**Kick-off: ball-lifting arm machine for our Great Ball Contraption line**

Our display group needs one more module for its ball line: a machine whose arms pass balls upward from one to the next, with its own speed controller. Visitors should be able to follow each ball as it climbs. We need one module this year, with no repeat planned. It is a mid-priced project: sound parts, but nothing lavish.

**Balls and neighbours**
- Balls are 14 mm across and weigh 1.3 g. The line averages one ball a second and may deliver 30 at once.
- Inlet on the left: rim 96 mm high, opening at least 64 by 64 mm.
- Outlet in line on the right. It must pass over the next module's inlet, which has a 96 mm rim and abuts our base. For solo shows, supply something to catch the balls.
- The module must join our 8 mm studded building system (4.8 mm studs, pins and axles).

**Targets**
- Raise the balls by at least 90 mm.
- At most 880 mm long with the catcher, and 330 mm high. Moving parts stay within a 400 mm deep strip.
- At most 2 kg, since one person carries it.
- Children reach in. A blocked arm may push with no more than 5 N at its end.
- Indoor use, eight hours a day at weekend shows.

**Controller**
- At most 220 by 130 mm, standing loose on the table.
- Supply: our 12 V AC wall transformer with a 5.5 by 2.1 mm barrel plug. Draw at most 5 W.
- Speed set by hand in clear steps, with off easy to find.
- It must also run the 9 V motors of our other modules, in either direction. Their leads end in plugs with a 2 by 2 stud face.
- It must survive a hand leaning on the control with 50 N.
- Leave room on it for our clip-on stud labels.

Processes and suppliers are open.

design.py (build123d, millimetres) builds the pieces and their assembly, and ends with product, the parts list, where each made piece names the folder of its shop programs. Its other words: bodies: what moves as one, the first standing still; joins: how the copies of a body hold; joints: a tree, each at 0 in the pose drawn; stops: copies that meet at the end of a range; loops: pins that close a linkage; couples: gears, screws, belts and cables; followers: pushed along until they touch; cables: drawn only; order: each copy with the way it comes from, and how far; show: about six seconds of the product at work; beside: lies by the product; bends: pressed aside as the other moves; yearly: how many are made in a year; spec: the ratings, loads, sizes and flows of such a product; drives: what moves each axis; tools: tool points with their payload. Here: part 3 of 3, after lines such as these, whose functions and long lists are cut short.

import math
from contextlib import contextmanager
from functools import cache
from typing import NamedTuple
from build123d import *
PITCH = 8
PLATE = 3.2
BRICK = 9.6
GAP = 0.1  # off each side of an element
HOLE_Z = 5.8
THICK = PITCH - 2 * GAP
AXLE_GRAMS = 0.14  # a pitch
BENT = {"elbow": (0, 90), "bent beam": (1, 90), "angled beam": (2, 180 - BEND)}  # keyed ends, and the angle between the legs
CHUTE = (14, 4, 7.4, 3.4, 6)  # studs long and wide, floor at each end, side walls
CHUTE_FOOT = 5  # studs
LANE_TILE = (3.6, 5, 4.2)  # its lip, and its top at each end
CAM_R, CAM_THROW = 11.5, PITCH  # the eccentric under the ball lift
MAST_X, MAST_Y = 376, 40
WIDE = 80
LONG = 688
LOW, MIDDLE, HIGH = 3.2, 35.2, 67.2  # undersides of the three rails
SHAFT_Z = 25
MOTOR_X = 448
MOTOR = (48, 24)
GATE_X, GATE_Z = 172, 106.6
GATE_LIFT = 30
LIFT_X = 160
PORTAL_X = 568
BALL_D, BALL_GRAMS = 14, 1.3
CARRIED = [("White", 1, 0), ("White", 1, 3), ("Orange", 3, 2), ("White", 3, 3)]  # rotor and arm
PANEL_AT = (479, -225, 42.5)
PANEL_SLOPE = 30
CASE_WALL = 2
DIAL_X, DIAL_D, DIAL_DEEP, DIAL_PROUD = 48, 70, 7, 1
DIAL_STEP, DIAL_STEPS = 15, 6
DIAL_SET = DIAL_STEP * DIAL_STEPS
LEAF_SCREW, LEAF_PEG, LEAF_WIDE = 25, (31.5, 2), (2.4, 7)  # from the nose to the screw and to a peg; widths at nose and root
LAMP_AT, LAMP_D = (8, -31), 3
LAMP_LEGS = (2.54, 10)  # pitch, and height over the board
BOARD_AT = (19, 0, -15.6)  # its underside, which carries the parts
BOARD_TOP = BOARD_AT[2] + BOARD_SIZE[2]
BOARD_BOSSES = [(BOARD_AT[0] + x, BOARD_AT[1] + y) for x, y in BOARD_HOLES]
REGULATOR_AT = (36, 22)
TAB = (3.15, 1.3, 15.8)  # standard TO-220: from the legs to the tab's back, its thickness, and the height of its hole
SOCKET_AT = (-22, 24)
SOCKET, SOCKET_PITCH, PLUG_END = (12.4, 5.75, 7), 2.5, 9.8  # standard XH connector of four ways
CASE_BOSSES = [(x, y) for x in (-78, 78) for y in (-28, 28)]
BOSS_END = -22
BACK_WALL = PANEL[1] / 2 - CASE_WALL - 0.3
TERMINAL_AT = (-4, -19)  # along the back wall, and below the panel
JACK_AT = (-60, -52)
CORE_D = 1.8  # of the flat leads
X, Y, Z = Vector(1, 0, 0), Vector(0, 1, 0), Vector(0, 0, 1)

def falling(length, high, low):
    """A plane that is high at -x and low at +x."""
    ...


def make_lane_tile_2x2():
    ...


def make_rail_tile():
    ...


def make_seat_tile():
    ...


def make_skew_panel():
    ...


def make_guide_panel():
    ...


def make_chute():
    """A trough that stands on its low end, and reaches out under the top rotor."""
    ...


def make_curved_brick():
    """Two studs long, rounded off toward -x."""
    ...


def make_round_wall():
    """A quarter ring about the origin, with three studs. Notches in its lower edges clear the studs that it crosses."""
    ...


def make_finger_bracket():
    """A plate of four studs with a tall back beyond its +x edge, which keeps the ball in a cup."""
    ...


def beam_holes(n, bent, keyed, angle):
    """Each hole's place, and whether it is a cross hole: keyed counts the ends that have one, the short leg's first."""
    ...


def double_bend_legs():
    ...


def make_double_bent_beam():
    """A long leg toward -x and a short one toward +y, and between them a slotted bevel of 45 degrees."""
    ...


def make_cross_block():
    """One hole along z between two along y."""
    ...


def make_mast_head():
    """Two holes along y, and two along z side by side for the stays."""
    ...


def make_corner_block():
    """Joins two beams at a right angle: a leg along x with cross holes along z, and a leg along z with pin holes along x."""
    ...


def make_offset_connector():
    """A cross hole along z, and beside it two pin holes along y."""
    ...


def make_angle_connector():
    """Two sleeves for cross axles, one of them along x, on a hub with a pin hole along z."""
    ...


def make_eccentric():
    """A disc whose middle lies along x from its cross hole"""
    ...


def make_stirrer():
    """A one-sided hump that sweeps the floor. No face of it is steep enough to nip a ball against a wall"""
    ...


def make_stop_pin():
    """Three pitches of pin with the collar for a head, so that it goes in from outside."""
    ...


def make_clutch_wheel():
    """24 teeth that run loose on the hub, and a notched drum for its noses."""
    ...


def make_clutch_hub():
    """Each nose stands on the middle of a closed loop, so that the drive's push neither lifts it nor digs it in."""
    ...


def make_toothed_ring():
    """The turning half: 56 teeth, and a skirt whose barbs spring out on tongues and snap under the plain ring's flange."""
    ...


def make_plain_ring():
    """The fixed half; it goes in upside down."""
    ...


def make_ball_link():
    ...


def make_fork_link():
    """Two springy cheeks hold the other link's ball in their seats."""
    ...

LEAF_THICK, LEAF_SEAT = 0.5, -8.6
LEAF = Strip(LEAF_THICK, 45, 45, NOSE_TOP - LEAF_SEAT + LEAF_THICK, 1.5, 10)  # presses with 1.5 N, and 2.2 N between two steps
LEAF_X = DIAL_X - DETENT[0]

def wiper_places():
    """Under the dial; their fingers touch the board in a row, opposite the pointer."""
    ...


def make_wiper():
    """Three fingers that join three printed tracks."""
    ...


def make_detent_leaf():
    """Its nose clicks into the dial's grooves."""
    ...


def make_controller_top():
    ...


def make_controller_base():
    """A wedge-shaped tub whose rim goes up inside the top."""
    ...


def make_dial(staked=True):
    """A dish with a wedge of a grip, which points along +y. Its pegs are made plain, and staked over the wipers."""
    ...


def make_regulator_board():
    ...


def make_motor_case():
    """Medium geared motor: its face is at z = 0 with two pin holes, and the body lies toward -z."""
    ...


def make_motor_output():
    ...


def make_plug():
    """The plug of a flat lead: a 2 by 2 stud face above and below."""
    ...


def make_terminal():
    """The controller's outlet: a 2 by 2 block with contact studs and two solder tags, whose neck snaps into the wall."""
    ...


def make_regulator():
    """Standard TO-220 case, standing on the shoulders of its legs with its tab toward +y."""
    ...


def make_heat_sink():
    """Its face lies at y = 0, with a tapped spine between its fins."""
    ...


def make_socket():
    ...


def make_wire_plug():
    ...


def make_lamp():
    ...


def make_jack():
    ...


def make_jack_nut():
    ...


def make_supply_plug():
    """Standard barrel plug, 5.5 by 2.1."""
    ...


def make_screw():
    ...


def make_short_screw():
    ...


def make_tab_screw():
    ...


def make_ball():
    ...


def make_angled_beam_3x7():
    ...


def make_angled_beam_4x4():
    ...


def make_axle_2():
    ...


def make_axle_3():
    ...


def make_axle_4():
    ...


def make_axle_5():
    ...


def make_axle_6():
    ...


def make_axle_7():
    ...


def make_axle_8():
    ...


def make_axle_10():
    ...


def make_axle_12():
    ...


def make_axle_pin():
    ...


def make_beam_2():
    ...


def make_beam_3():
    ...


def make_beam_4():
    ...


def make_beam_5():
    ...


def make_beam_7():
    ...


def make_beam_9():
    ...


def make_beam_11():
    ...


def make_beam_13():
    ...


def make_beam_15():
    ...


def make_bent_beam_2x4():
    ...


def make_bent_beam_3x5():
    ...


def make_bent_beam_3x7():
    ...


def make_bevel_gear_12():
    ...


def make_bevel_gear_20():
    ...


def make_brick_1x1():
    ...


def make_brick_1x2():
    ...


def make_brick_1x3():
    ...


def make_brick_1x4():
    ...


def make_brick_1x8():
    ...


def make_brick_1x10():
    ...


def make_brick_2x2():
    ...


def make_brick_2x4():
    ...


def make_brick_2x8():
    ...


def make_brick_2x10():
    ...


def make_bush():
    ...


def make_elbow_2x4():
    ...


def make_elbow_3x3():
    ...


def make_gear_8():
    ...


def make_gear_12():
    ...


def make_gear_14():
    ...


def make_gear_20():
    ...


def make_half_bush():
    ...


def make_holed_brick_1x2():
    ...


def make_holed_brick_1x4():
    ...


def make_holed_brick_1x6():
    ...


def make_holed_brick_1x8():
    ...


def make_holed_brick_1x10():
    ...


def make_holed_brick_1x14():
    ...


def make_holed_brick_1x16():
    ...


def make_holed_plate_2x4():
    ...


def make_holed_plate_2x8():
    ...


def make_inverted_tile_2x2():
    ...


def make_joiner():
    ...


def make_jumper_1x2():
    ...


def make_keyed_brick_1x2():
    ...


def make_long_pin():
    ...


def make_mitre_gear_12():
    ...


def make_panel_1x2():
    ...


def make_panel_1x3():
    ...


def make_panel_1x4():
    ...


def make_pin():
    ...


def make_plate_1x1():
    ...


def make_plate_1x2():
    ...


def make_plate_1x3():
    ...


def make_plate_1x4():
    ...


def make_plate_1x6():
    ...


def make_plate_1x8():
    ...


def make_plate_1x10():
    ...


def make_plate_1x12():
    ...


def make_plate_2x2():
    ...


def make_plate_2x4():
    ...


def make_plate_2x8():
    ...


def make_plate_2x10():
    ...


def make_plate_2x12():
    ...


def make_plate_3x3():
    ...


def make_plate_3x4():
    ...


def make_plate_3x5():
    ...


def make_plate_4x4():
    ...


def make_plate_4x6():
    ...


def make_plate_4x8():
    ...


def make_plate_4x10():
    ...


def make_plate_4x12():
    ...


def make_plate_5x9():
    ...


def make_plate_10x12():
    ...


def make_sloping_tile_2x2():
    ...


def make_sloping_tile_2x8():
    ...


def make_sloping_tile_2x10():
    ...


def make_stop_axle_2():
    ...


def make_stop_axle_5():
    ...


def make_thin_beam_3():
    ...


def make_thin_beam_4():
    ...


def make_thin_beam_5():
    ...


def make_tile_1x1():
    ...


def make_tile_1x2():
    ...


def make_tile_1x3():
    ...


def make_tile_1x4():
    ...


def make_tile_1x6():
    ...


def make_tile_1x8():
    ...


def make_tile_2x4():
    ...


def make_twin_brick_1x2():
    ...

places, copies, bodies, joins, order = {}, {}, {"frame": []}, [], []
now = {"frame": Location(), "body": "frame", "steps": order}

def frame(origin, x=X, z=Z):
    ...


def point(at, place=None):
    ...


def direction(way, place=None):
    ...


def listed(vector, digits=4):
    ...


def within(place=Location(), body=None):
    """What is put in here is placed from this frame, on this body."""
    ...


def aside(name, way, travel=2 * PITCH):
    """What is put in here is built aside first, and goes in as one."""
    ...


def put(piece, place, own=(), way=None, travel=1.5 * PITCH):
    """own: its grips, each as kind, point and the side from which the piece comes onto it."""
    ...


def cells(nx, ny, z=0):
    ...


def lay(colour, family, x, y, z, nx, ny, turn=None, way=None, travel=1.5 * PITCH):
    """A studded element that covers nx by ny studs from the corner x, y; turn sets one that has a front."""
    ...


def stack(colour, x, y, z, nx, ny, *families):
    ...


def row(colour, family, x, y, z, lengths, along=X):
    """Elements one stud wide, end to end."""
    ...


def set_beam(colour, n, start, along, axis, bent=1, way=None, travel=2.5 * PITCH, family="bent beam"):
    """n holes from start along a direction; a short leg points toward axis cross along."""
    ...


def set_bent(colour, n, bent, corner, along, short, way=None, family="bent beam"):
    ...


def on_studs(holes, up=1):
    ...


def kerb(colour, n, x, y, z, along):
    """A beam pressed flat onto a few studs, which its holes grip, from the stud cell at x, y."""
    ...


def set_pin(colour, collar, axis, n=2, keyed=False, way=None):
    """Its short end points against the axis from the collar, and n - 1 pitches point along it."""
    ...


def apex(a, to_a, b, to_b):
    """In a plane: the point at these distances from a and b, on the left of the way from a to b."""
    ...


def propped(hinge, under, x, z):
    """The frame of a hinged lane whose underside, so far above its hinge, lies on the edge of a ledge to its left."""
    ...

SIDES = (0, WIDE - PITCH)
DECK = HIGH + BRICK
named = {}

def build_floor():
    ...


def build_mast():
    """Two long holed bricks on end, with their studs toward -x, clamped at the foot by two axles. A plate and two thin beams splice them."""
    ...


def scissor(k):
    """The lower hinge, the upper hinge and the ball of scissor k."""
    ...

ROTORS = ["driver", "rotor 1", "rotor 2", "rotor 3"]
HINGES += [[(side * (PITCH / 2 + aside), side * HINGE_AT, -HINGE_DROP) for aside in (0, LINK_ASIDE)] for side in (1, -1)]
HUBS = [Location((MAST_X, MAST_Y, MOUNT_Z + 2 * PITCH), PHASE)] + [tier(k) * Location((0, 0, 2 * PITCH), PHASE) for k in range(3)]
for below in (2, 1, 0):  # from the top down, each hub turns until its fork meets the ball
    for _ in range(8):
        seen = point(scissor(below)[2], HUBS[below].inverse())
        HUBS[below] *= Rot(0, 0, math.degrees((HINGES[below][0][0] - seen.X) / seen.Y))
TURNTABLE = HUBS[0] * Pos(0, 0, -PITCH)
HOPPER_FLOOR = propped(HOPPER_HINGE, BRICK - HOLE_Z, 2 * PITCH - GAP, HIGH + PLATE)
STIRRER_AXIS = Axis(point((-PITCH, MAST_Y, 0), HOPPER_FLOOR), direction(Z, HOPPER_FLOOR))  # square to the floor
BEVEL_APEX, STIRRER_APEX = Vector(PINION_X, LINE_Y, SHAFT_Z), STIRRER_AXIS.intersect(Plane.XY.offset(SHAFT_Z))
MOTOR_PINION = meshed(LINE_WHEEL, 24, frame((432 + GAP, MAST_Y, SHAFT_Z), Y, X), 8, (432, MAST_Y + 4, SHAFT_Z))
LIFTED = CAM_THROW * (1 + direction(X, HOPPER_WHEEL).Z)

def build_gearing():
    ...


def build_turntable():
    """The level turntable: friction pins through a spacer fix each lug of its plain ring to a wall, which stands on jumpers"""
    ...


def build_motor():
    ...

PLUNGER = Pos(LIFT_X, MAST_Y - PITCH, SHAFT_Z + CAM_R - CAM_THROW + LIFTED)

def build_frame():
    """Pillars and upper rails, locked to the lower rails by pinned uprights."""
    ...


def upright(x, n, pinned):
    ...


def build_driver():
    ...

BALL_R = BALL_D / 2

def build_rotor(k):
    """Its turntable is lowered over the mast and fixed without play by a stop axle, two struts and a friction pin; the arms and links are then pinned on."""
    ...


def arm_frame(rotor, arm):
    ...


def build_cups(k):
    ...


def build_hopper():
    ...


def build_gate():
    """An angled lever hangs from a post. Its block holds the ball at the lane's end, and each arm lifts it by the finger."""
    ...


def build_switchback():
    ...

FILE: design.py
def build_turn(z):
    """The ramp's foot: a short lane that falls toward -x. It is hinged on a bent beam, and lies on a ledge."""
    y, ledge = -32, 640
    hinge = Vector(668, 0, z + HOLE_Z + 2 * PITCH)
    for x in (632, 648):
        lay("Black", "twin brick", x, y, z, 2, 1)
    lay("Black", "tile", ledge, y, z + BRICK, 2, 1)
    for x in (636, 652):
        set_pin("Blue", (x, y, z + HOLE_Z), -Y)
    set_bent("Black", 5, 3, (hinge.X, y - PITCH / 2, z + HOLE_Z), -X, Z)
    set_pin("Blue", hinge + Y * y, -Y, keyed=True, way=Y)
    with aside("turn", Y, PITCH):
        with within(propped(hinge, -HOLE_Z, ledge + GAP, z + BRICK + PLATE)):
            top = BRICK - HOLE_Z
            lay("Black", "holed brick", -40, y, -HOLE_Z, 6, 1)
            for x in (-32, -8):
                set_pin("Blue", (x, y, 0), -Y)
            set_beam("Black", 4, (-32, y - PITCH / 2, 0), X, Y)
            lay("Black", "plate", -48, y - 16, top, 5, 3)
            for across in (0, 8, 16):
                lay("Black", "tile", -48, y - across, top + PLATE, 4, 1)
            lay("Black", "panel", -16, y - 16, top + PLATE, 1, 3, 90)
            lay("Black", "plate", -40, y - 24, top - PLATE, 2, 2)
            kerb("Black", 4, -48, y - 24, top, X)
            for x in (-44, -20):
                set_pin("Blue", (x, y - 20, top + PITCH - GAP), Z)
            set_beam("Black", 7, (-20, y - 20, top + PITCH + THICK / 2), -X, Z)


def build_tray():
    z, end = DECK + 2 * BRICK + PLATE, 776
    for y in SIDES:
        stack("Black", 672, y, DECK + BRICK, 2, 1, "brick", "plate")
    with aside("tray", Z):
        lay("Black", "brick", end, 0, z + BRICK, 1, 10)
        lay("Black", "holed brick", end, PITCH, z, 1, 8)
        for y in SIDES:
            lay("Black", "holed brick", 672, y, z, 14, 1, way=-Z)
            lay("Black", "brick", 696, y, z + BRICK, 10, 1)
            row("Black", "plate", 696, y, z + 2 * BRICK, (3, 8))
            row("Black", "tile", 696, y, z + 2 * BRICK + PLATE, (6, 4))
        lay("Black", "plate", end, PITCH, z + 2 * BRICK, 1, 8)
        row("Black", "tile", end, 0, z + 2 * BRICK + PLATE, (4, 6), Y)
    upright(LONG - PITCH, 13, (0, 8, 12))


# Portal, back lane with the chute, ramp and stays

def build_portal():
    """Two legs of holed bricks on end, tied by plates at foot and head."""
    for face in (-PITCH, WIDE):
        for hole in (113, 121):
            set_pin("Blue" if hole == 113 else "Black", (PORTAL_X, face, hole), -Y)
    with aside("portal", -Y, 10):
        with within(frame((PORTAL_X + HOLE_Z, 0, 105), Z, -X)):
            legs = (-2 * PITCH, WIDE - PITCH)
            lay("Black", "plate", 0, legs[0], BRICK, 2, 12)
            for y in legs:
                lay("Black", "holed brick", 0, y, 0, 8, 1)
                lay("Black", "plate", 16, y, BRICK, 12, 1)
                lay("Black", "brick", 64, y, 0, 1, 1)
                lay("Black", "holed brick", 72, y, 0, 10, 1)
                lay("Black", "plate", 112, y, BRICK, 3, 1)
                row("Black", "plate", 24, y, -PLATE, (12, 4))
            lay("Black", "plate", 136, legs[0], BRICK, 2, 12)
    for hole, n in ((145, 3), (161, 2), (193, 2)):
        set_pin("Blue", (PORTAL_X, WIDE, hole), Y, n)
    set_beam("Black", 11, (PORTAL_X, WIDE + 4, 129), Z, Y)
    for hole in (129, 153):  # they stop short of the leg, so that no long row of holes has to line up
        set_pin("Black", (PORTAL_X, WIDE + PITCH, hole), Y, keyed=hole == 129)
    set_bent("Black", 7, 3, (PORTAL_X, WIDE + 12, 145), X, -Z)  # the ramp's upper end rests on it
    for face in (-PITCH, WIDE):
        for hole in (241, 249):
            set_pin("Blue", (PORTAL_X, face, hole), Y, 3)
        set_beam("Black", 2, (PORTAL_X, face + 4, 241), Z, Y)
        set_bent("Black", 5, 3, (PORTAL_X, face + 12, 273), -Z, -X)
        for x in (PORTAL_X - 2 * PITCH, PORTAL_X):
            set_pin("Black", (x, face + PITCH, 273), Y, keyed=x < PORTAL_X, way=-Y)
        own = [("hole", (x, 0, 0), Y) for x in (-PITCH, PITCH)] + [("hole", (0, 0, 0), Z)]
        put("Black cross block", Pos(PORTAL_X - PITCH, face + 4, 273), own)


def strutted(hinge, hole, foot, strut):
    """In an upright plane: the angle of a lane on its hinge, when a strut from the foot meets the lane's hole."""
    at = apex(hinge, math.hypot(*hole), foot, strut)
    return math.degrees(math.atan2(at.Y - hinge[1], at.X - hinge[0]) - math.atan2(hole[1], hole[0])), at


def build_ramp():
    """Hinged at its foot and held up by a strut; its frame has x up the slope, and y = 0 at its right edge."""
    edge, deck = 656, DECK + BRICK + HOLE_Z
    hinge, foot = (0, deck + 4 * PITCH), (72, deck)
    slope, head = strutted(hinge, (8 * PITCH, 0), foot, 6 * PITCH)
    with aside("ramp", Z, 6 * PITCH):
        with within(Location((edge, *hinge), 90) * Rot(0, -slope, 0)):
            z = BRICK - HOLE_Z
            lay("Black", "holed brick", -PITCH, 0, -HOLE_Z, 16, 1)
            for x in (-16, 56):
                lay("Black", "plate", x, 0, z, 9, 5)
            z += PLATE
            for y, lengths in ((8, (6, 8, 3)), (16, (3, 8, 6)), (24, (6, 8, 3))):
                row("Black", "tile", -16, y, z, lengths)
            for x in (0, 72):
                lay("Black", "plate", x, 32, z, 2, 1)
            kerb("Black", 11, 0, 32, z + PLATE, X)
            for x in (-16, 64):
                lay("Black", "brick", x, 0, z, 8, 1)
            lay("Black", "brick", 120, 8, z, 1, 3)
            for x in (-16, 0, 24, 64, 80, 104):
                lay("Black", "plate", x, 0, z + BRICK, 2, 1)
            z += BRICK + PLATE
            holes = [place for place, crossed in beam_holes(7, 3, *BENT["angled beam"]) if not crossed]
            put("Black angled beam 3x7", Pos(-28, PITCH / 2, z + THICK / 2), on_studs(holes))  # bevels the lower corner
            kerb("Black", 7, 24, 0, z, X)
            named["upper corner"] = now["frame"] * Pos(116, PITCH / 2, z + THICK / 2)
    for y, z in ((0, deck), (16, deck), hinge, foot, (head.X, head.Y)):
        set_pin("Blue" if y < 20 else "Black", (edge, y, z), X, keyed=y == 16)
    set_bent("Black", 5, 3, (edge + 4, 0, deck), Z, Y)
    set_beam("Black", 7, (edge + 4, *foot), Vector(0, head.X - foot[0], head.Y - foot[1]), X)


def build_back_lane():
    """Hinged on the portal's rear leg and held by a strut; it carries the white chute."""
    hinge, foot, front = (PORTAL_X, 177), (PORTAL_X, 153), WIDE + PITCH
    slope, head = strutted(hinge, (4 * PITCH, -BRICK - PLATE), foot, 4 * PITCH)
    set_beam("Black", 5, (foot[0], front + 4, foot[1]), Vector(head.X - foot[0], 0, head.Y - foot[1]), Y)
    set_pin("Black", (head.X, front + PITCH, head.Y), Y)
    set_pin("Black", (hinge[0], front, hinge[1]), Y)
    with aside("back lane", Y, 10):
        with within(Location((hinge[0], 0, hinge[1]), (0, -slope, 0))):
            z = -HOLE_Z
            lay("Black", "holed brick", -72, front, z, 16, 1)
            lay("Black", "plate", -120, front, z - PLATE, 12, 4)
            lay("Black", "plate", -24, front, z - PLATE, 10, 4)
            lay("Black", "holed brick", 24, front + 8, z - PLATE - BRICK, 2, 1)
            for y in (front + 8, front + 16):
                row("Black", "tile", -112, y, z, (3, 6, 6, 6))
            for x in (-120, -40, 24):
                stack("Black", x, front + 24, z, 2, 1, "plate", "plate")
            for x, n in ((-120, 11), (-32, 9)):
                kerb("Black", n, x, front + 24, z + 2 * PLATE, X)
            lay("Black", "tile", 40, front + 24, z, 2, 1)
            lay("Black", "plate", -120, front + 8, z, 1, 2)
            kerb("Black", 2, -120, front + 8, z + PLATE, Y)
            lay("Black", "plate", -120, front - 16, z - 2 * PLATE, 8, 4)
            lay("Black", "plate", -120, front - 32, z - PLATE, 8, 4)
            put("White chute", Location((-96, front + 8 - CHUTE[0] * PITCH / 2, z), 90), [("socket", at, Z) for at in cells(*CHUTE[:2])[-CHUTE_FOOT * CHUTE[1] :]])
            for y in (front - 32, front - 8):
                lay("Black", "plate", -120, y, z, 1, 2)
            kerb("Black", 13, -120, front - 96, z + PLATE, Y)
            stack("Black", -80, front - 88, z, 1, 12, "plate", "plate")
            row("Black", "tile", -80, front - 88, z + 2 * PLATE, (6, 6), Y)
            stack("Black", -72, front - 32, z, 2, 4, "brick", "tile")
    put("Black double bent beam", named["upper corner"], on_studs(double_bend_legs()[0]))  # bevels the corner between this lane and the ramp


def build_stays():
    """Two stays from the portal's corners steady the head of the mast."""
    top = 281
    for hole, colour in ((257, "Black"), (265, "Blue")):
        set_pin(colour, (MAST_X, MAST_Y + 4, hole), Y)
    set_bent("Black", 4, 2, (MAST_X, MAST_Y + PITCH, top), -Z, X)
    for x in (MAST_X, MAST_X + PITCH):
        set_pin("Blue", (x, MAST_Y + 4, top), Y, keyed=x > MAST_X, way=-Y)
    eyes = [(-1.5 * PITCH, y, 0) for y in (-PITCH / 2, PITCH / 2)]
    put("Black mast head", Pos(MAST_X, MAST_Y, top), [("hole", (x, 0, 0), Y) for x in (0, PITCH)] + [("hole", at, Z) for at in eyes])
    for eye, y in zip(eyes, (-PITCH / 2, WIDE + PITCH / 2)):
        start, end = Vector(MAST_X, MAST_Y, top) + eye, Vector(PORTAL_X - PITCH, y, top)
        along = (end - start).normalized()
        set_pin("Blue", end - Z * 4, Z)
        set_beam("Black", 15, end, -along, Z)
        for at in (start, end - along * 13 * PITCH, end - along * 14 * PITCH):
            set_pin("Black", at + Z * 4, Z)
        set_beam("Black", 13, start + Z * PITCH, along, Z)


def build_bin():
    x = LONG + 1
    lay("Yellow", "plate", x, 0, 0, 12, 10)
    for course in range(6):
        z, inset = PLATE + course * BRICK, course % 2
        for y in SIDES:
            row("Yellow", "brick", x + inset * PITCH, y, z, (10,) if inset else (8, 4))
        for end in (x, x + 11 * PITCH):
            lay("Yellow", "brick", end, PITCH - inset * PITCH, z, 1, 8 + 2 * inset)
    for y in SIDES:
        row("Yellow", "tile", x, y, PLATE + 6 * BRICK, (8, 4))
    for end in (x, x + 11 * PITCH):
        lay("Yellow", "tile", end, PITCH, PLATE + 6 * BRICK, 1, 8)


CONTROLLER = Location(PANEL_AT, (PANEL_SLOPE, 0, 0))
TERMINAL = frame((TERMINAL_AT[0], BACK_WALL - 3, TERMINAL_AT[1]), X, Y)
JACK = frame((JACK_AT[0], BACK_WALL - 0.7, JACK_AT[1]), X, Y)
RAIL_PLUG = Vector(648, 0, LOW + BRICK)


def set_plug(place, way=None):
    return put("Plug", place, [("socket", at, Z) for at in cells(2, 2)] + [("stud", at, -Z) for at in cells(2, 2, 2 * PLATE)], way)


def under_board(x, y):
    return frame((x, y, BOARD_AT[2]), -X, -Z)


def build_controller():
    with within(CONTROLLER):
        with aside("controller", Z, 10 * PITCH):
            put("Controller top", Location())
            with within(Location((DIAL_X, 0, 0), DIAL_SET), "dial"):  # the dial is the switch: its wipers run on tracks on the board
                with aside("dial", -Z):
                    dial = put("Dial", Location())
                    joins.extend([dial, put("Wiper", place, way=-Z), "stake"] for place in wiper_places())
            put("Detent leaf", frame((LEAF_X, LEAF.reach, LEAF_SEAT - LEAF.thick), -Y), way=-Z)
            put("Short screw", frame((LEAF_X, LEAF_SCREW, LEAF_SEAT - LEAF.thick), X, -Z), way=-Z)
            with aside("board", -Z, 4 * PITCH):
                board = put("Regulator board", Pos(BOARD_AT))
                with within(under_board(*REGULATOR_AT)):
                    with aside("regulator", Z):  # screwed to its heat sink before both are soldered
                        joins.append([put("Heat sink", Pos(0, TAB[0], 0)), board, "solder"])
                        joins.append([put("Regulator", Location(), way=-Y), board, "solder"])
                        put("Tab screw", frame((0, TAB[0] - TAB[1], TAB[2]), X, -Y), way=-Y)
                socket = put("Socket", under_board(*SOCKET_AT), way=-Z)
                joins.append([socket, board, "solder"])
                joins.append([put("Lamp", Pos(*LAMP_AT, BOARD_TOP + LAMP_LEGS[1])), board, "solder"])
            for x, y in BOARD_BOSSES:
                put("Screw", frame((x, y, BOARD_AT[2]), X, -Z), way=-Z)
            joins.append([put("Wire plug", under_board(*SOCKET_AT), way=-Z), socket, "press"])  # on the base's wires, while that lies open beside the top
            with aside("base", -Z, 4 * PITCH):
                base = put("Controller base", Location())
                joins.append([put("Terminal", TERMINAL, [("stud", at, -Z) for at in cells(2, 2, BRICK)], Y), base, "snap"])
                jack = put("Jack", JACK, way=Y, travel=2 * PITCH)
                put("Jack nut", JACK * Pos(0, 0, -CASE_WALL - 4.2), way=[-Y * 2 * PITCH, Z * 7 * PITCH])
            for x, y in CASE_BOSSES:
                put("Screw", frame((x, y, BOSS_END - CASE_WALL), X, -Z), way=-Z, travel=7 * PITCH)
        set_plug(TERMINAL * Pos(0, 0, BRICK))
        joins.append([put("Supply plug", JACK * Pos(0, 0, 2), way=Y), jack, "press"])
    for level in range(2):
        set_plug(Pos(RAIL_PLUG + Z * 2 * PLATE * level))


def set_ball(colour, at, seat, way):
    ball = put(f"{colour} ball", Pos(at), way=way, travel=BALL_D)
    joins.extend([ball, copy, "rests"] for copy in seat)


def load_balls():
    """One waits for the lift, one rolls up to the gate, and four are in the cups."""
    lip, high, low = LANE_TILE
    floors = {"low lane": (LIFT_X - BALL_R, Plane(HOPPER_FLOOR * Pos(0, 0, BRICK - HOLE_Z + 2 * PLATE))),
              "lane": (LIFT_X + 4 * PITCH + lip - 1, Plane(copies[named["lane"]] * falling(2 * PITCH, high, low).location))}
    for name, (x, floor) in floors.items():
        set_ball("White", Axis((x, MAST_Y, 0), Z).intersect(floor.offset(BALL_R)), [named[name]], Z)
    for colour, k, arm in CARRIED:
        with within(arm_frame(k, arm), ROTORS[k]):
            set_ball(colour, *named[f"seat {k}.{arm + 1}"], Z)


build_floor()
build_mast()
build_gearing()
build_turntable()
build_motor()
build_frame()
build_driver()
for tier_number in range(3):
    build_rotor(tier_number)
build_hopper()
build_gate()
build_switchback()
build_portal()
build_stays()

for tier_number in (2, 1, 0):
    build_cups(tier_number)
build_ramp()
build_back_lane()
build_tray()
build_bin()
build_controller()
load_balls()


if __name__ == "__main__":
    assembly = Compound(children=[
        places["Black angle connector"][0] * make_angle_connector(),  # Black angle connector-1
        places["Black angled beam 3x7"][0] * make_angled_beam_3x7(),  # Black angled beam 3x7-1
        places["Black angled beam 4x4"][0] * make_angled_beam_4x4(),  # Black angled beam 4x4-1
        places["Black axle 10"][0] * make_axle_10(),  # Black axle 10-1
        *[place * make_axle_12() for place in places["Black axle 12"]],  # Black axle 12
        places["Black axle 4"][0] * make_axle_4(),  # Black axle 4-1
        *[place * make_axle_6() for place in places["Black axle 6"]],  # Black axle 6
        *[place * make_axle_pin() for place in places["Black axle pin"]],  # Black axle pin
        *[place * make_beam_11() for place in places["Black beam 11"]],  # Black beam 11
        *[place * make_beam_13() for place in places["Black beam 13"]],  # Black beam 13
        *[place * make_beam_15() for place in places["Black beam 15"]],  # Black beam 15
        *[place * make_beam_2() for place in places["Black beam 2"]],  # Black beam 2
        *[place * make_beam_3() for place in places["Black beam 3"]],  # Black beam 3
        *[place * make_beam_4() for place in places["Black beam 4"]],  # Black beam 4
        *[place * make_beam_5() for place in places["Black beam 5"]],  # Black beam 5
        *[place * make_beam_7() for place in places["Black beam 7"]],  # Black beam 7
        *[place * make_beam_9() for place in places["Black beam 9"]],  # Black beam 9
        places["Black bent beam 2x4"][0] * make_bent_beam_2x4(),  # Black bent beam 2x4-1
        *[place * make_bent_beam_3x5() for place in places["Black bent beam 3x5"]],  # Black bent beam 3x5
        places["Black bent beam 3x7"][0] * make_bent_beam_3x7(),  # Black bent beam 3x7-1
        *[place * make_brick_1x1() for place in places["Black brick 1x1"]],  # Black brick 1x1
        *[place * make_brick_1x10() for place in places["Black brick 1x10"]],  # Black brick 1x10
        *[place * make_brick_1x2() for place in places["Black brick 1x2"]],  # Black brick 1x2
        places["Black brick 1x3"][0] * make_brick_1x3(),  # Black brick 1x3-1
        *[place * make_brick_1x4() for place in places["Black brick 1x4"]],  # Black brick 1x4
        *[place * make_brick_1x8() for place in places["Black brick 1x8"]],  # Black brick 1x8
        *[place * make_brick_2x10() for place in places["Black brick 2x10"]],  # Black brick 2x10
        *[place * make_brick_2x2() for place in places["Black brick 2x2"]],  # Black brick 2x2
        *[place * make_brick_2x4() for place in places["Black brick 2x4"]],  # Black brick 2x4
        *[place * make_brick_2x8() for place in places["Black brick 2x8"]],  # Black brick 2x8
        *[place * make_cross_block() for place in places["Black cross block"]],  # Black cross block
        places["Black double bent beam"][0] * make_double_bent_beam(),  # Black double bent beam-1
        places["Black elbow 2x4"][0] * make_elbow_2x4(),  # Black elbow 2x4-1
        *[place * make_finger_bracket() for place in places["Black finger bracket"]],  # Black finger bracket
        *[place * make_holed_brick_1x10() for place in places["Black holed brick 1x10"]],  # Black holed brick 1x10
        *[place * make_holed_brick_1x14() for place in places["Black holed brick 1x14"]],  # Black holed brick 1x14
        *[place * make_holed_brick_1x16() for place in places["Black holed brick 1x16"]],  # Black holed brick 1x16
        *[place * make_holed_brick_1x2() for place in places["Black holed brick 1x2"]],  # Black holed brick 1x2
        *[place * make_holed_brick_1x4() for place in places["Black holed brick 1x4"]],  # Black holed brick 1x4
        *[place * make_holed_brick_1x6() for place in places["Black holed brick 1x6"]],  # Black holed brick 1x6
        *[place * make_holed_brick_1x8() for place in places["Black holed brick 1x8"]],  # Black holed brick 1x8
        *[place * make_holed_plate_2x4() for place in places["Black holed plate 2x4"]],  # Black holed plate 2x4
        places["Black holed plate 2x8"][0] * make_holed_plate_2x8(),  # Black holed plate 2x8-1
        places["Black inverted tile 2x2"][0] * make_inverted_tile_2x2(),  # Black inverted tile 2x2-1
        *[place * make_jumper_1x2() for place in places["Black jumper 1x2"]],  # Black jumper 1x2
        *[place * make_keyed_brick_1x2() for place in places["Black keyed brick 1x2"]],  # Black keyed brick 1x2
        places["Black lane tile 2x2"][0] * make_lane_tile_2x2(),  # Black lane tile 2x2-1
        *[place * make_long_pin() for place in places["Black long pin"]],  # Black long pin
        places["Black mast head"][0] * make_mast_head(),  # Black mast head-1
        *[place * make_offset_connector() for place in places["Black offset connector"]],  # Black offset connector
        *[place * make_panel_1x2() for place in places["Black panel 1x2"]],  # Black panel 1x2
        places["Black panel 1x3"][0] * make_panel_1x3(),  # Black panel 1x3-1
        *[place * make_pin() for place in places["Black pin"]],  # Black pin
        *[place * make_plate_1x1() for place in places["Black plate 1x1"]],  # Black plate 1x1
        *[place * make_plate_1x10() for place in places["Black plate 1x10"]],  # Black plate 1x10
        *[place * make_plate_1x12() for place in places["Black plate 1x12"]],  # Black plate 1x12
        *[place * make_plate_1x2() for place in places["Black plate 1x2"]],  # Black plate 1x2
        *[place * make_plate_1x3() for place in places["Black plate 1x3"]],  # Black plate 1x3
        *[place * make_plate_1x4() for place in places["Black plate 1x4"]],  # Black plate 1x4
        *[place * make_plate_1x8() for place in places["Black plate 1x8"]],  # Black plate 1x8
        *[place * make_plate_2x10() for place in places["Black plate 2x10"]],  # Black plate 2x10
        *[place * make_plate_2x12() for place in places["Black plate 2x12"]],  # Black plate 2x12
        *[place * make_plate_2x2() for place in places["Black plate 2x2"]],  # Black plate 2x2
        *[place * make_plate_2x4() for place in places["Black plate 2x4"]],  # Black plate 2x4
        places["Black plate 2x8"][0] * make_plate_2x8(),  # Black plate 2x8-1
        *[place * make_plate_3x4() for place in places["Black plate 3x4"]],  # Black plate 3x4
        places["Black plate 3x5"][0] * make_plate_3x5(),  # Black plate 3x5-1
        *[place * make_plate_4x10() for place in places["Black plate 4x10"]],  # Black plate 4x10
        places["Black plate 4x12"][0] * make_plate_4x12(),  # Black plate 4x12-1
        *[place * make_plate_4x4() for place in places["Black plate 4x4"]],  # Black plate 4x4
        *[place * make_plate_4x6() for place in places["Black plate 4x6"]],  # Black plate 4x6
        *[place * make_plate_4x8() for place in places["Black plate 4x8"]],  # Black plate 4x8
        *[place * make_plate_5x9() for place in places["Black plate 5x9"]],  # Black plate 5x9
        places["Black sloping tile 2x10"][0] * make_sloping_tile_2x10(),  # Black sloping tile 2x10-1
        places["Black sloping tile 2x2"][0] * make_sloping_tile_2x2(),  # Black sloping tile 2x2-1
        *[place * make_sloping_tile_2x8() for place in places["Black sloping tile 2x8"]],  # Black sloping tile 2x8
        *[place * make_thin_beam_4() for place in places["Black thin beam 4"]],  # Black thin beam 4
        *[place * make_thin_beam_5() for place in places["Black thin beam 5"]],  # Black thin beam 5
        *[place * make_tile_1x2() for place in places["Black tile 1x2"]],  # Black tile 1x2
        *[place * make_tile_1x3() for place in places["Black tile 1x3"]],  # Black tile 1x3
        *[place * make_tile_1x4() for place in places["Black tile 1x4"]],  # Black tile 1x4
        *[place * make_tile_1x6() for place in places["Black tile 1x6"]],  # Black tile 1x6
        *[place * make_tile_1x8() for place in places["Black tile 1x8"]],  # Black tile 1x8
        places["Black tile 2x4"][0] * make_tile_2x4(),  # Black tile 2x4-1
        *[place * make_toothed_ring() for place in places["Black toothed ring"]],  # Black toothed ring
        *[place * make_twin_brick_1x2() for place in places["Black twin brick 1x2"]],  # Black twin brick 1x2
        *[place * make_axle_pin() for place in places["Blue axle pin"]],  # Blue axle pin
        *[place * make_long_pin() for place in places["Blue long pin"]],  # Blue long pin
        *[place * make_pin() for place in places["Blue pin"]],  # Blue pin
        *[place * make_stop_pin() for place in places["Blue stop pin"]],  # Blue stop pin
        places["Controller base"][0] * make_controller_base(),  # Controller base-1
        places["Controller top"][0] * make_controller_top(),  # Controller top-1
        places["Dark grey axle 7"][0] * make_axle_7(),  # Dark grey axle 7-1
        *[place * make_beam_3() for place in places["Dark grey beam 3"]],  # Dark grey beam 3
        *[place * make_bush() for place in places["Dark grey bush"]],  # Dark grey bush
        places["Dark grey eccentric"][0] * make_eccentric(),  # Dark grey eccentric-1
        *[place * make_elbow_2x4() for place in places["Dark grey elbow 2x4"]],  # Dark grey elbow 2x4
        *[place * make_fork_link() for place in places["Dark grey fork link"]],  # Dark grey fork link
        places["Dark grey gear 12"][0] * make_gear_12(),  # Dark grey gear 12-1
        places["Dark grey gear 14"][0] * make_gear_14(),  # Dark grey gear 14-1
        places["Dark grey gear 20"][0] * make_gear_20(),  # Dark grey gear 20-1
        places["Dark grey gear 8"][0] * make_gear_8(),  # Dark grey gear 8-1
        *[place * make_half_bush() for place in places["Dark grey half bush"]],  # Dark grey half bush
        places["Dark grey joiner"][0] * make_joiner(),  # Dark grey joiner-1
        *[place * make_keyed_brick_1x2() for place in places["Dark grey keyed brick 1x2"]],  # Dark grey keyed brick 1x2
        *[place * make_plain_ring() for place in places["Dark grey plain ring"]],  # Dark grey plain ring
        places["Dark grey thin beam 3"][0] * make_thin_beam_3(),  # Dark grey thin beam 3-1
        places["Detent leaf"][0] * make_detent_leaf(),  # Detent leaf-1
        places["Dial"][0] * make_dial(),  # Dial-1
        places["Grey axle 4"][0] * make_axle_4(),  # Grey axle 4-1
        *[place * make_axle_5() for place in places["Grey axle 5"]],  # Grey axle 5
        places["Grey axle 6"][0] * make_axle_6(),  # Grey axle 6-1
        *[place * make_axle_7() for place in places["Grey axle 7"]],  # Grey axle 7
        places["Grey axle 8"][0] * make_axle_8(),  # Grey axle 8-1
        *[place * make_ball_link() for place in places["Grey ball link"]],  # Grey ball link
        *[place * make_beam_13() for place in places["Grey beam 13"]],  # Grey beam 13
        *[place * make_beam_15() for place in places["Grey beam 15"]],  # Grey beam 15
        *[place * make_beam_3() for place in places["Grey beam 3"]],  # Grey beam 3
        *[place * make_beam_5() for place in places["Grey beam 5"]],  # Grey beam 5
        places["Grey beam 7"][0] * make_beam_7(),  # Grey beam 7-1
        *[place * make_beam_9() for place in places["Grey beam 9"]],  # Grey beam 9
        *[place * make_bent_beam_2x4() for place in places["Grey bent beam 2x4"]],  # Grey bent beam 2x4
        *[place * make_brick_1x1() for place in places["Grey brick 1x1"]],  # Grey brick 1x1
        *[place * make_bush() for place in places["Grey bush"]],  # Grey bush
        places["Grey clutch hub"][0] * make_clutch_hub(),  # Grey clutch hub-1
        *[place * make_corner_block() for place in places["Grey corner block"]],  # Grey corner block
        *[place * make_curved_brick() for place in places["Grey curved brick"]],  # Grey curved brick
        *[place * make_elbow_3x3() for place in places["Grey elbow 3x3"]],  # Grey elbow 3x3
        *[place * make_guide_panel() for place in places["Grey guide panel"]],  # Grey guide panel
        *[place * make_half_bush() for place in places["Grey half bush"]],  # Grey half bush
        *[place * make_panel_1x2() for place in places["Grey panel 1x2"]],  # Grey panel 1x2
        *[place * make_panel_1x3() for place in places["Grey panel 1x3"]],  # Grey panel 1x3
        *[place * make_panel_1x4() for place in places["Grey panel 1x4"]],  # Grey panel 1x4
        *[place * make_plate_1x1() for place in places["Grey plate 1x1"]],  # Grey plate 1x1
        *[place * make_plate_1x2() for place in places["Grey plate 1x2"]],  # Grey plate 1x2
        *[place * make_plate_1x3() for place in places["Grey plate 1x3"]],  # Grey plate 1x3
        *[place * make_plate_1x6() for place in places["Grey plate 1x6"]],  # Grey plate 1x6
        *[place * make_plate_2x2() for place in places["Grey plate 2x2"]],  # Grey plate 2x2
        *[place * make_plate_2x4() for place in places["Grey plate 2x4"]],  # Grey plate 2x4
        *[place * make_plate_3x3() for place in places["Grey plate 3x3"]],  # Grey plate 3x3
        *[place * make_plate_3x4() for place in places["Grey plate 3x4"]],  # Grey plate 3x4
        *[place * make_plate_3x5() for place in places["Grey plate 3x5"]],  # Grey plate 3x5
        *[place * make_rail_tile() for place in places["Grey rail tile"]],  # Grey rail tile
        *[place * make_seat_tile() for place in places["Grey seat tile"]],  # Grey seat tile
        *[place * make_skew_panel() for place in places["Grey skew panel"]],  # Grey skew panel
        places["Grey stop axle 2"][0] * make_stop_axle_2(),  # Grey stop axle 2-1
        *[place * make_stop_axle_5() for place in places["Grey stop axle 5"]],  # Grey stop axle 5
        *[place * make_tile_1x1() for place in places["Grey tile 1x1"]],  # Grey tile 1x1
        *[place * make_tile_1x2() for place in places["Grey tile 1x2"]],  # Grey tile 1x2
        *[place * make_tile_1x3() for place in places["Grey tile 1x3"]],  # Grey tile 1x3
        *[place * make_tile_1x4() for place in places["Grey tile 1x4"]],  # Grey tile 1x4
        places["Grey toothed ring"][0] * make_toothed_ring(),  # Grey toothed ring-1
        *[place * make_twin_brick_1x2() for place in places["Grey twin brick 1x2"]],  # Grey twin brick 1x2
        places["Heat sink"][0] * make_heat_sink(),  # Heat sink-1
        places["Jack"][0] * make_jack(),  # Jack-1
        places["Jack nut"][0] * make_jack_nut(),  # Jack nut-1
        places["Lamp"][0] * make_lamp(),  # Lamp-1
        places["Motor case"][0] * make_motor_case(),  # Motor case-1
        places["Motor output"][0] * make_motor_output(),  # Motor output-1
        places["Orange ball"][0] * make_ball(),  # Orange ball-1
        *[place * make_plug() for place in places["Plug"]],  # Plug
        *[place * make_axle_2() for place in places["Red axle 2"]],  # Red axle 2
        places["Regulator"][0] * make_regulator(),  # Regulator-1
        places["Regulator board"][0] * make_regulator_board(),  # Regulator board-1
        *[place * make_screw() for place in places["Screw"]],  # Screw
        places["Short screw"][0] * make_short_screw(),  # Short screw-1
        *[place * make_brick_1x1() for place in places["Slate brick 1x1"]],  # Slate brick 1x1
        *[place * make_brick_1x2() for place in places["Slate brick 1x2"]],  # Slate brick 1x2
        *[place * make_brick_1x4() for place in places["Slate brick 1x4"]],  # Slate brick 1x4
        *[place * make_curved_brick() for place in places["Slate curved brick"]],  # Slate curved brick
        *[place * make_plate_1x1() for place in places["Slate plate 1x1"]],  # Slate plate 1x1
        *[place * make_plate_1x10() for place in places["Slate plate 1x10"]],  # Slate plate 1x10
        *[place * make_plate_1x12() for place in places["Slate plate 1x12"]],  # Slate plate 1x12
        *[place * make_plate_1x3() for place in places["Slate plate 1x3"]],  # Slate plate 1x3
        places["Slate plate 1x8"][0] * make_plate_1x8(),  # Slate plate 1x8-1
        *[place * make_round_wall() for place in places["Slate round wall"]],  # Slate round wall
        places["Slate stirrer"][0] * make_stirrer(),  # Slate stirrer-1
        *[place * make_tile_1x3() for place in places["Slate tile 1x3"]],  # Slate tile 1x3
        *[place * make_tile_1x4() for place in places["Slate tile 1x4"]],  # Slate tile 1x4
        *[place * make_tile_1x6() for place in places["Slate tile 1x6"]],  # Slate tile 1x6
        *[place * make_tile_1x8() for place in places["Slate tile 1x8"]],  # Slate tile 1x8
        places["Slate tile 2x4"][0] * make_tile_2x4(),  # Slate tile 2x4-1
        places["Socket"][0] * make_socket(),  # Socket-1
        places["Supply plug"][0] * make_supply_plug(),  # Supply plug-1
        places["Tab screw"][0] * make_tab_screw(),  # Tab screw-1
        places["Tan axle 3"][0] * make_axle_3(),  # Tan axle 3-1
        *[place * make_bevel_gear_12() for place in places["Tan bevel gear 12"]],  # Tan bevel gear 12
        places["Tan bevel gear 20"][0] * make_bevel_gear_20(),  # Tan bevel gear 20-1
        *[place * make_mitre_gear_12() for place in places["Tan mitre gear 12"]],  # Tan mitre gear 12
        places["Terminal"][0] * make_terminal(),  # Terminal-1
        *[place * make_ball() for place in places["White ball"]],  # White ball
        places["White chute"][0] * make_chute(),  # White chute-1
        places["White clutch wheel"][0] * make_clutch_wheel(),  # White clutch wheel-1
        *[place * make_wiper() for place in places["Wiper"]],  # Wiper
        places["Wire plug"][0] * make_wire_plug(),  # Wire plug-1
        *[place * make_brick_1x10() for place in places["Yellow brick 1x10"]],  # Yellow brick 1x10
        *[place * make_brick_1x4() for place in places["Yellow brick 1x4"]],  # Yellow brick 1x4
        *[place * make_brick_1x8() for place in places["Yellow brick 1x8"]],  # Yellow brick 1x8
        places["Yellow plate 10x12"][0] * make_plate_10x12(),  # Yellow plate 10x12-1
        *[place * make_tile_1x4() for place in places["Yellow tile 1x4"]],  # Yellow tile 1x4
        *[place * make_tile_1x8() for place in places["Yellow tile 1x8"]],  # Yellow tile 1x8
    ])


def hinge(name, on, at, axis, **more):
    return {"name": name, "type": "hinge", "on": on, "moves": name, "at": listed(at), "axis": listed(axis), **more}


def geared(follows, drive, ratio, follower, driver):
    return {"follows": follows, "drive": drive, "ratio": ratio, "between": [named[follower], named[driver]]}


def cable(d, finish, *points):
    """A smooth run through these points, all on what stands still."""
    points = [Vector(at) for at in points]
    ways = [(b - a).normalized() for a, b in zip(points[:1] + points, points[1:] + points[-1:])]
    return {"d": d, "finish": finish, "through": [["frame", listed(at, 2), listed(way, 3)] for at, way in zip(points, ways)]}


def flat_lead(*points):
    """Two cores side by side."""
    points = [Vector(at) for at in points]
    sides = [Z.cross(b - a).normalized() for a, b in zip(points[:1] + points, points[1:] + points[-1:])]
    return [cable(CORE_D, "black rubber", *[at + side * half for at, side in zip(points, sides)]) for half in (-CORE_D / 2, CORE_D / 2)]


def cup_point(rotor, arm):
    at, (floor, *_) = named[f"seat {rotor}.{arm + 1}"]
    return {"on": floor, "at": listed(point(at, arm_frame(rotor, arm)), 1), "payload_kg": BALL_GRAMS / 1000}


def inside(*at):
    return point(at, CONTROLLER)


def pair(side, *through):
    """Two wires from one side of the plug to the tags of a part in the base, in a loop that lets the case open by 70 mm."""
    x, y = SOCKET_AT[0] + side * SOCKET_PITCH, SOCKET_AT[1]
    points = [Vector(at) for at in ((x, y, BOARD_AT[2] - PLUG_END), (x, y - 2, -36), *through)]
    sides = [Z.cross(b - a).normalized() for a, b in zip(points[:1] + points, points[1:] + points[-1:])]
    return [cable(1.2, finish, *[inside(*(at + across * half)) for at, across in zip(points, sides)]) for finish, half in (("red rubber", -SOCKET_PITCH / 2), ("black rubber", SOCKET_PITCH / 2))]


COLOURS = {"Black": "#151517", "Dark grey": "#55585a", "Grey": "#a0a5ab", "Slate": "#6b6e76", "Blue": "#1560c8", "Yellow": "#f2b705", "White": "#f2f2ee", "Tan": "#d9c08c", "Red": "#b8201a"}
FASTENERS = {  # standard parts of the building system, with their grams
    "pin": ("friction pin 4.8 x 16", 0.17), "long pin": ("friction pin 4.8 x 24", 0.26), "stop pin": ("headed friction pin 4.8 x 24", 0.25),
    "axle pin": ("friction pin with cross axle 4.8 x 16", 0.22), "half bush": ("cross axle bush 4", 0.1), "bush": ("cross axle bush 8", 0.2), "joiner": ("cross axle joiner 16", 0.4),
    **{f"axle {n}": (f"cross axle 4.8 x {n * PITCH}", round(n * AXLE_GRAMS, 2)) for n in range(2, 13)},
    **{f"stop axle {n}": (f"headed cross axle 4.8 x {n * PITCH}", round(n * AXLE_GRAMS, 2)) for n in (2, 5)},
}


def element(name):
    """An element is named by its colour and its shape. Those that rub or spring are sintered nylon, and the others are resin."""
    colour = next(colour for colour in COLOURS if name.startswith(colour))
    shape, finish = name[len(colour) + 1 :], COLOURS[colour] + " plastic"
    if shape in FASTENERS:
        part, grams = FASTENERS[shape]
        return {"bought": part + ", 8 mm building system", "material": "acetal (POM)" if "pin" in shape or "axle" in shape else "ABS", "finish": finish, "grams": grams}
    wearing = any(word in shape for word in ("gear", " ring", "clutch", "link", "eccentric"))
    return {"folder": shape.replace(" ", "_"), "material": "PA12" if wearing else "resin", "finish": finish}


MOTOR_NAME = "medium geared motor 9 V 0.31 A, 275 rpm, with thermal protector and lead"
others = {
    "Controller top": {"folder": "controller_top", "material": "PA12", "finish": COLOURS["Black"] + " plastic"},
    "Controller base": {"folder": "controller_base", "material": "PA12", "finish": COLOURS["Black"] + " plastic"},
    "Dial": {"folder": "dial", "material": "PA12", "finish": COLOURS["Yellow"] + " plastic", "set": True},
    "Wiper": {"folder": "wiper", "material": "phosphor bronze", "finish": "phosphor bronze", "flexible": True},
    "Detent leaf": {"folder": "detent_leaf", "material": "phosphor bronze", "finish": "phosphor bronze", "flexible": True},
    "Regulator board": {"folder": "regulator_board", "material": "FR4", "finish": "green plastic"},
    "Motor case": {"bought": MOTOR_NAME, "finish": COLOURS["Grey"] + " plastic", "material": "ABS", "grams": 30},
    "Motor output": {"bought": MOTOR_NAME, "finish": "#e8701a plastic", "material": "acetal (POM)", "grams": 1},
    "Plug": {"bought": "lead plug with 2 x 2 contact studs, 9 V 2 A", "finish": COLOURS["Slate"] + " plastic", "material": "ABS", "grams": 2},
    "Terminal": {"bought": "outlet terminal with 2 x 2 contact studs, 9 V 2 A", "finish": COLOURS["Grey"] + " plastic", "material": "ABS", "grams": 1.5},
    "Regulator": {"bought": "voltage regulator LM317T, TO-220, 1.5 A", "finish": "black plastic", "material": "epoxy", "grams": 2},
    "Heat sink": {"bought": "heat sink 35 x 13 x 25, 13 K/W, tapped M3, with two tinned solder pins", "finish": "black paint", "material": "aluminium 6063-T6", "grams": 14,
                  "threads": [{"male": False, "d": 3, "pitch": 0.5, "from": [0, 0, TAB[2]], "to": [0, 5.5, TAB[2]]}]},
    "Tab screw": {"bought": "ISO7045 M3x6"},
    "Socket": {"bought": "keyed board socket XH, 4 ways, 3 A", "finish": "white plastic", "material": "PA6", "grams": 0.5},
    "Wire plug": {"bought": "keyed wire plug XH, 4 ways, 3 A, with crimped wires", "finish": "white plastic", "material": "PA6", "grams": 0.5},
    "Lamp": {"bought": "green light-emitting diode 3 mm, 2.1 V 20 mA, with long leads", "finish": "green plastic", "material": "epoxy", "grams": 0.15},
    "Jack": {"bought": "JACK 5.5x2.1"},
    "Jack nut": {"bought": "jack nut M8x1", "finish": "zinc steel", "material": "steel", "grams": 3, "threads": [{"male": False, "d": 8, "pitch": 1, "from": [0, 0, 0], "to": [0, 0, 4]}]},
    "Supply plug": {"bought": "barrel plug 5.5 x 2.1 of a 12 V AC 1 A wall transformer", "finish": "black plastic", "material": "PVC", "grams": 4},
    "Screw": {"bought": "TAPPING 2.9x9.5"},
    "Short screw": {"bought": "TAPPING 2.9x6.5"},
    "White ball": {"bought": "ball 14 mm", "finish": "white plastic", "material": "ABS", "grams": BALL_GRAMS, "prop": True},
    "Orange ball": {"bought": "ball 14 mm", "finish": "#f26a12 plastic", "material": "ABS", "grams": BALL_GRAMS, "prop": True},
}

product = {
    "name": "Tilted-rotor ball lifter",
    "yearly": 1,
    "pieces": {name: others.get(name) or element(name) for name in places},
    "bodies": bodies,
    "joins": joins,
    "joints": [
        {**hinge("turntable", "frame", TURNTABLE.position, Z), "moves": "driver"},
        *[hinge(ROTORS[k], "frame", HUBS[k].position, direction(Z, HUBS[k])) for k in (1, 2, 3)],
        *[hinge(f"fork link {k + 1}", ROTORS[k], scissor(k)[0], direction(X, HUBS[k])) for k in range(3)],
        *[hinge(f"ball link {k + 1}", f"fork link {k + 1}", scissor(k)[2], direction(X, HUBS[k]), type="ball") for k in range(3)],
        hinge("pinion shaft", "frame", BEVEL_APEX, Z),
        hinge("line shaft", "frame", BEVEL_APEX, X),
        hinge("motor shaft", "frame", MOTOR_PINION.position, X),
        hinge("branch shaft", "frame", BEVEL_APEX, X),
        hinge("hopper shaft", "frame", STIRRER_APEX, X),
        hinge("stirrer", "frame", STIRRER_APEX, STIRRER_AXIS.direction),
        {**hinge("lift", "frame", PLUNGER.position + (PITCH, PITCH, 0), Z, range=listed((-LIFTED, 2 * CAM_THROW - LIFTED), 2)), "type": "slide"},
        hinge("gate", "frame", (GATE_X, 60, GATE_Z), -Y, range=[0, GATE_LIFT]),
        hinge("dial", "frame", inside(DIAL_X, 0, 0), direction(Z, CONTROLLER), range=[-2 * DIAL_SET, 0], holds_by=["Detent leaf-1", "Dial-1"]),
    ],
    "stops": [{"joint": "gate", "at": 0, "between": [named["gate lever"], named["gate rest"]]},
              *[{"joint": "dial", "at": at, "between": ["Dial-1", "Controller top-1"]} for at in (-2 * DIAL_SET, 0)]],
    "bends": [["Detent leaf-1", "Dial-1"]],
    "loops": [{"type": "ball", "between": [f"ball link {k + 1}", ROTORS[k + 1]], "at": listed(scissor(k)[1] + direction(X, HUBS[k + 1]) * end), "axis": listed(direction(X, HUBS[k + 1]))}
              for k in range(3) for end in (-6, 6)],
    "couples": [
        geared("pinion shaft", "turntable", -56 / 14, "pinion", "toothed ring 0"),
        geared("line shaft", "pinion shaft", 20 / 12, "line bevel", "pinion bevel"),
        geared("motor shaft", "line shaft", -24 / 8, "motor pinion", "line wheel"),
        geared("branch shaft", "pinion shaft", -20 / 12, "branch bevel", "pinion bevel"),
        geared("hopper shaft", "branch shaft", -12 / 20, "hopper wheel", "branch wheel"),
        geared("stirrer", "hopper shaft", 12 / 12, "stirrer bevel", "hopper bevel"),
    ],
    "followers": [{"joint": "gate", "between": [named["finger"], *named["arms 1"]], "toward": -1},
                  {"joint": "lift", "between": [named["plunger foot"], named["cam"]], "toward": -1}],
    # The motor's 0.036 N m at 275 rpm, or about 0.031 at the board's limit of 0.27 A, goes through 20 to 1, but the clutch slips at 0.34 N m on the turntable; running takes about 0.06.
    # Steps 2 to 6 of the dial give 48 to 112 degrees a second, or 0.5 to 1.2 balls, and the lift, the gate and the cups are timed for these.
    # Step 1, 31 degrees a second, is a crawl for setting up without balls.
    # It works forward only: in reverse an arm stops at the gate's finger, and the clutch slips at the same torque.
    "drives": [{"joint": "turntable", "by": ["Motor case-1", "Motor output-1"], "rated": 0.3, "peak": 0.34, "speed": 82}],
    "tools": [cup_point(1, 0), cup_point(3, 2)],
    # Supply: 12 V AC, 1 A by the barrel plug, two wires and the keyed plug to the board's bridge
    # Rail 1: 15 V DC from the bridge and its capacitor; it feeds the lamp, and the regulator through a self-resetting fuse that holds 0.5 A, as a backup to the current limit.
    # Rail 2: 3 to 9 V DC from the regulator, limited to 0.27 A, set and reversed by the dial's wipers; the middle position cuts the motor, and an open tap gives 3 V.
    # Motor: 0.12 A running, 0.24 A with the clutch slipping, 0.27 A at most as it starts; from rail 2 by the keyed plug and two wires to the terminal, the flat lead to the rail, and its own lead.
    # There is no brake, encoder, sensor, stop button or fan.
    "cables": [
        *flat_lead(point((0, 0, 22), CONTROLLER * JACK), point((-4, 0, 32), CONTROLLER * JACK), (401, -129, 22), (390, -144, 8), (387, -166, 2), (384, -192, 1), (371, -214, 1), (360, -249, 1), (334, -299, 1)),
        *flat_lead(*[point(at, CONTROLLER * TERMINAL) for at in ((-8, 0, 13), (-15, -3, 17), (-19, 8, 16), (-8, 24, 12), (30, 50, 12))], (556, -138, 3), (580, -150, 1), (600, -176, 1), (628, -184, 1), (660, -170, 1),
                   (680, -135, 1), (688, -80, 6), (680, -25, 16), RAIL_PLUG + (20, -2, 9.6), RAIL_PLUG + (8, 0, 9.6)),
        *flat_lead((MOTOR_X + MOTOR[0], MAST_Y, SHAFT_Z), (520, MAST_Y, 28), (560, 38, 34), (596, 24, 30), (616, 2, 20), (624, -16, 8), (638, -24, 5), RAIL_PLUG + (0, -18, 0), RAIL_PLUG + (0, -8, 3.2)),
        *pair(-1, (-28, 2, -38), (-42, -14, -30), (-58, -6, -34), (JACK_AT[0], 14, -48), (JACK_AT[0], 24, JACK_AT[1]), (JACK_AT[0], BACK_WALL - 13.4, JACK_AT[1])),
        *pair(1, (-18, 2, -38), (-10, -14, -31), (0, -6, -27), (TERMINAL_AT[0], 16, -23), (TERMINAL_AT[0], 30, TERMINAL_AT[1]), (TERMINAL_AT[0], BACK_WALL - 7, TERMINAL_AT[1])),
    ],
    "order": order,
    "show": [{"move": {"dial": -2 * DIAL_STEP}, "seconds": 1}, {"move": {"turntable": 360}, "seconds": 4.5, "steady": True}, {"move": {"dial": -DIAL_SET}, "seconds": 1}],
    "beside": ["Controller base-1", *[copy for copy in copies if copy.startswith("Yellow")]],
    "spec": {"grams": 1500, "volts": 12, "watts": 5},
}
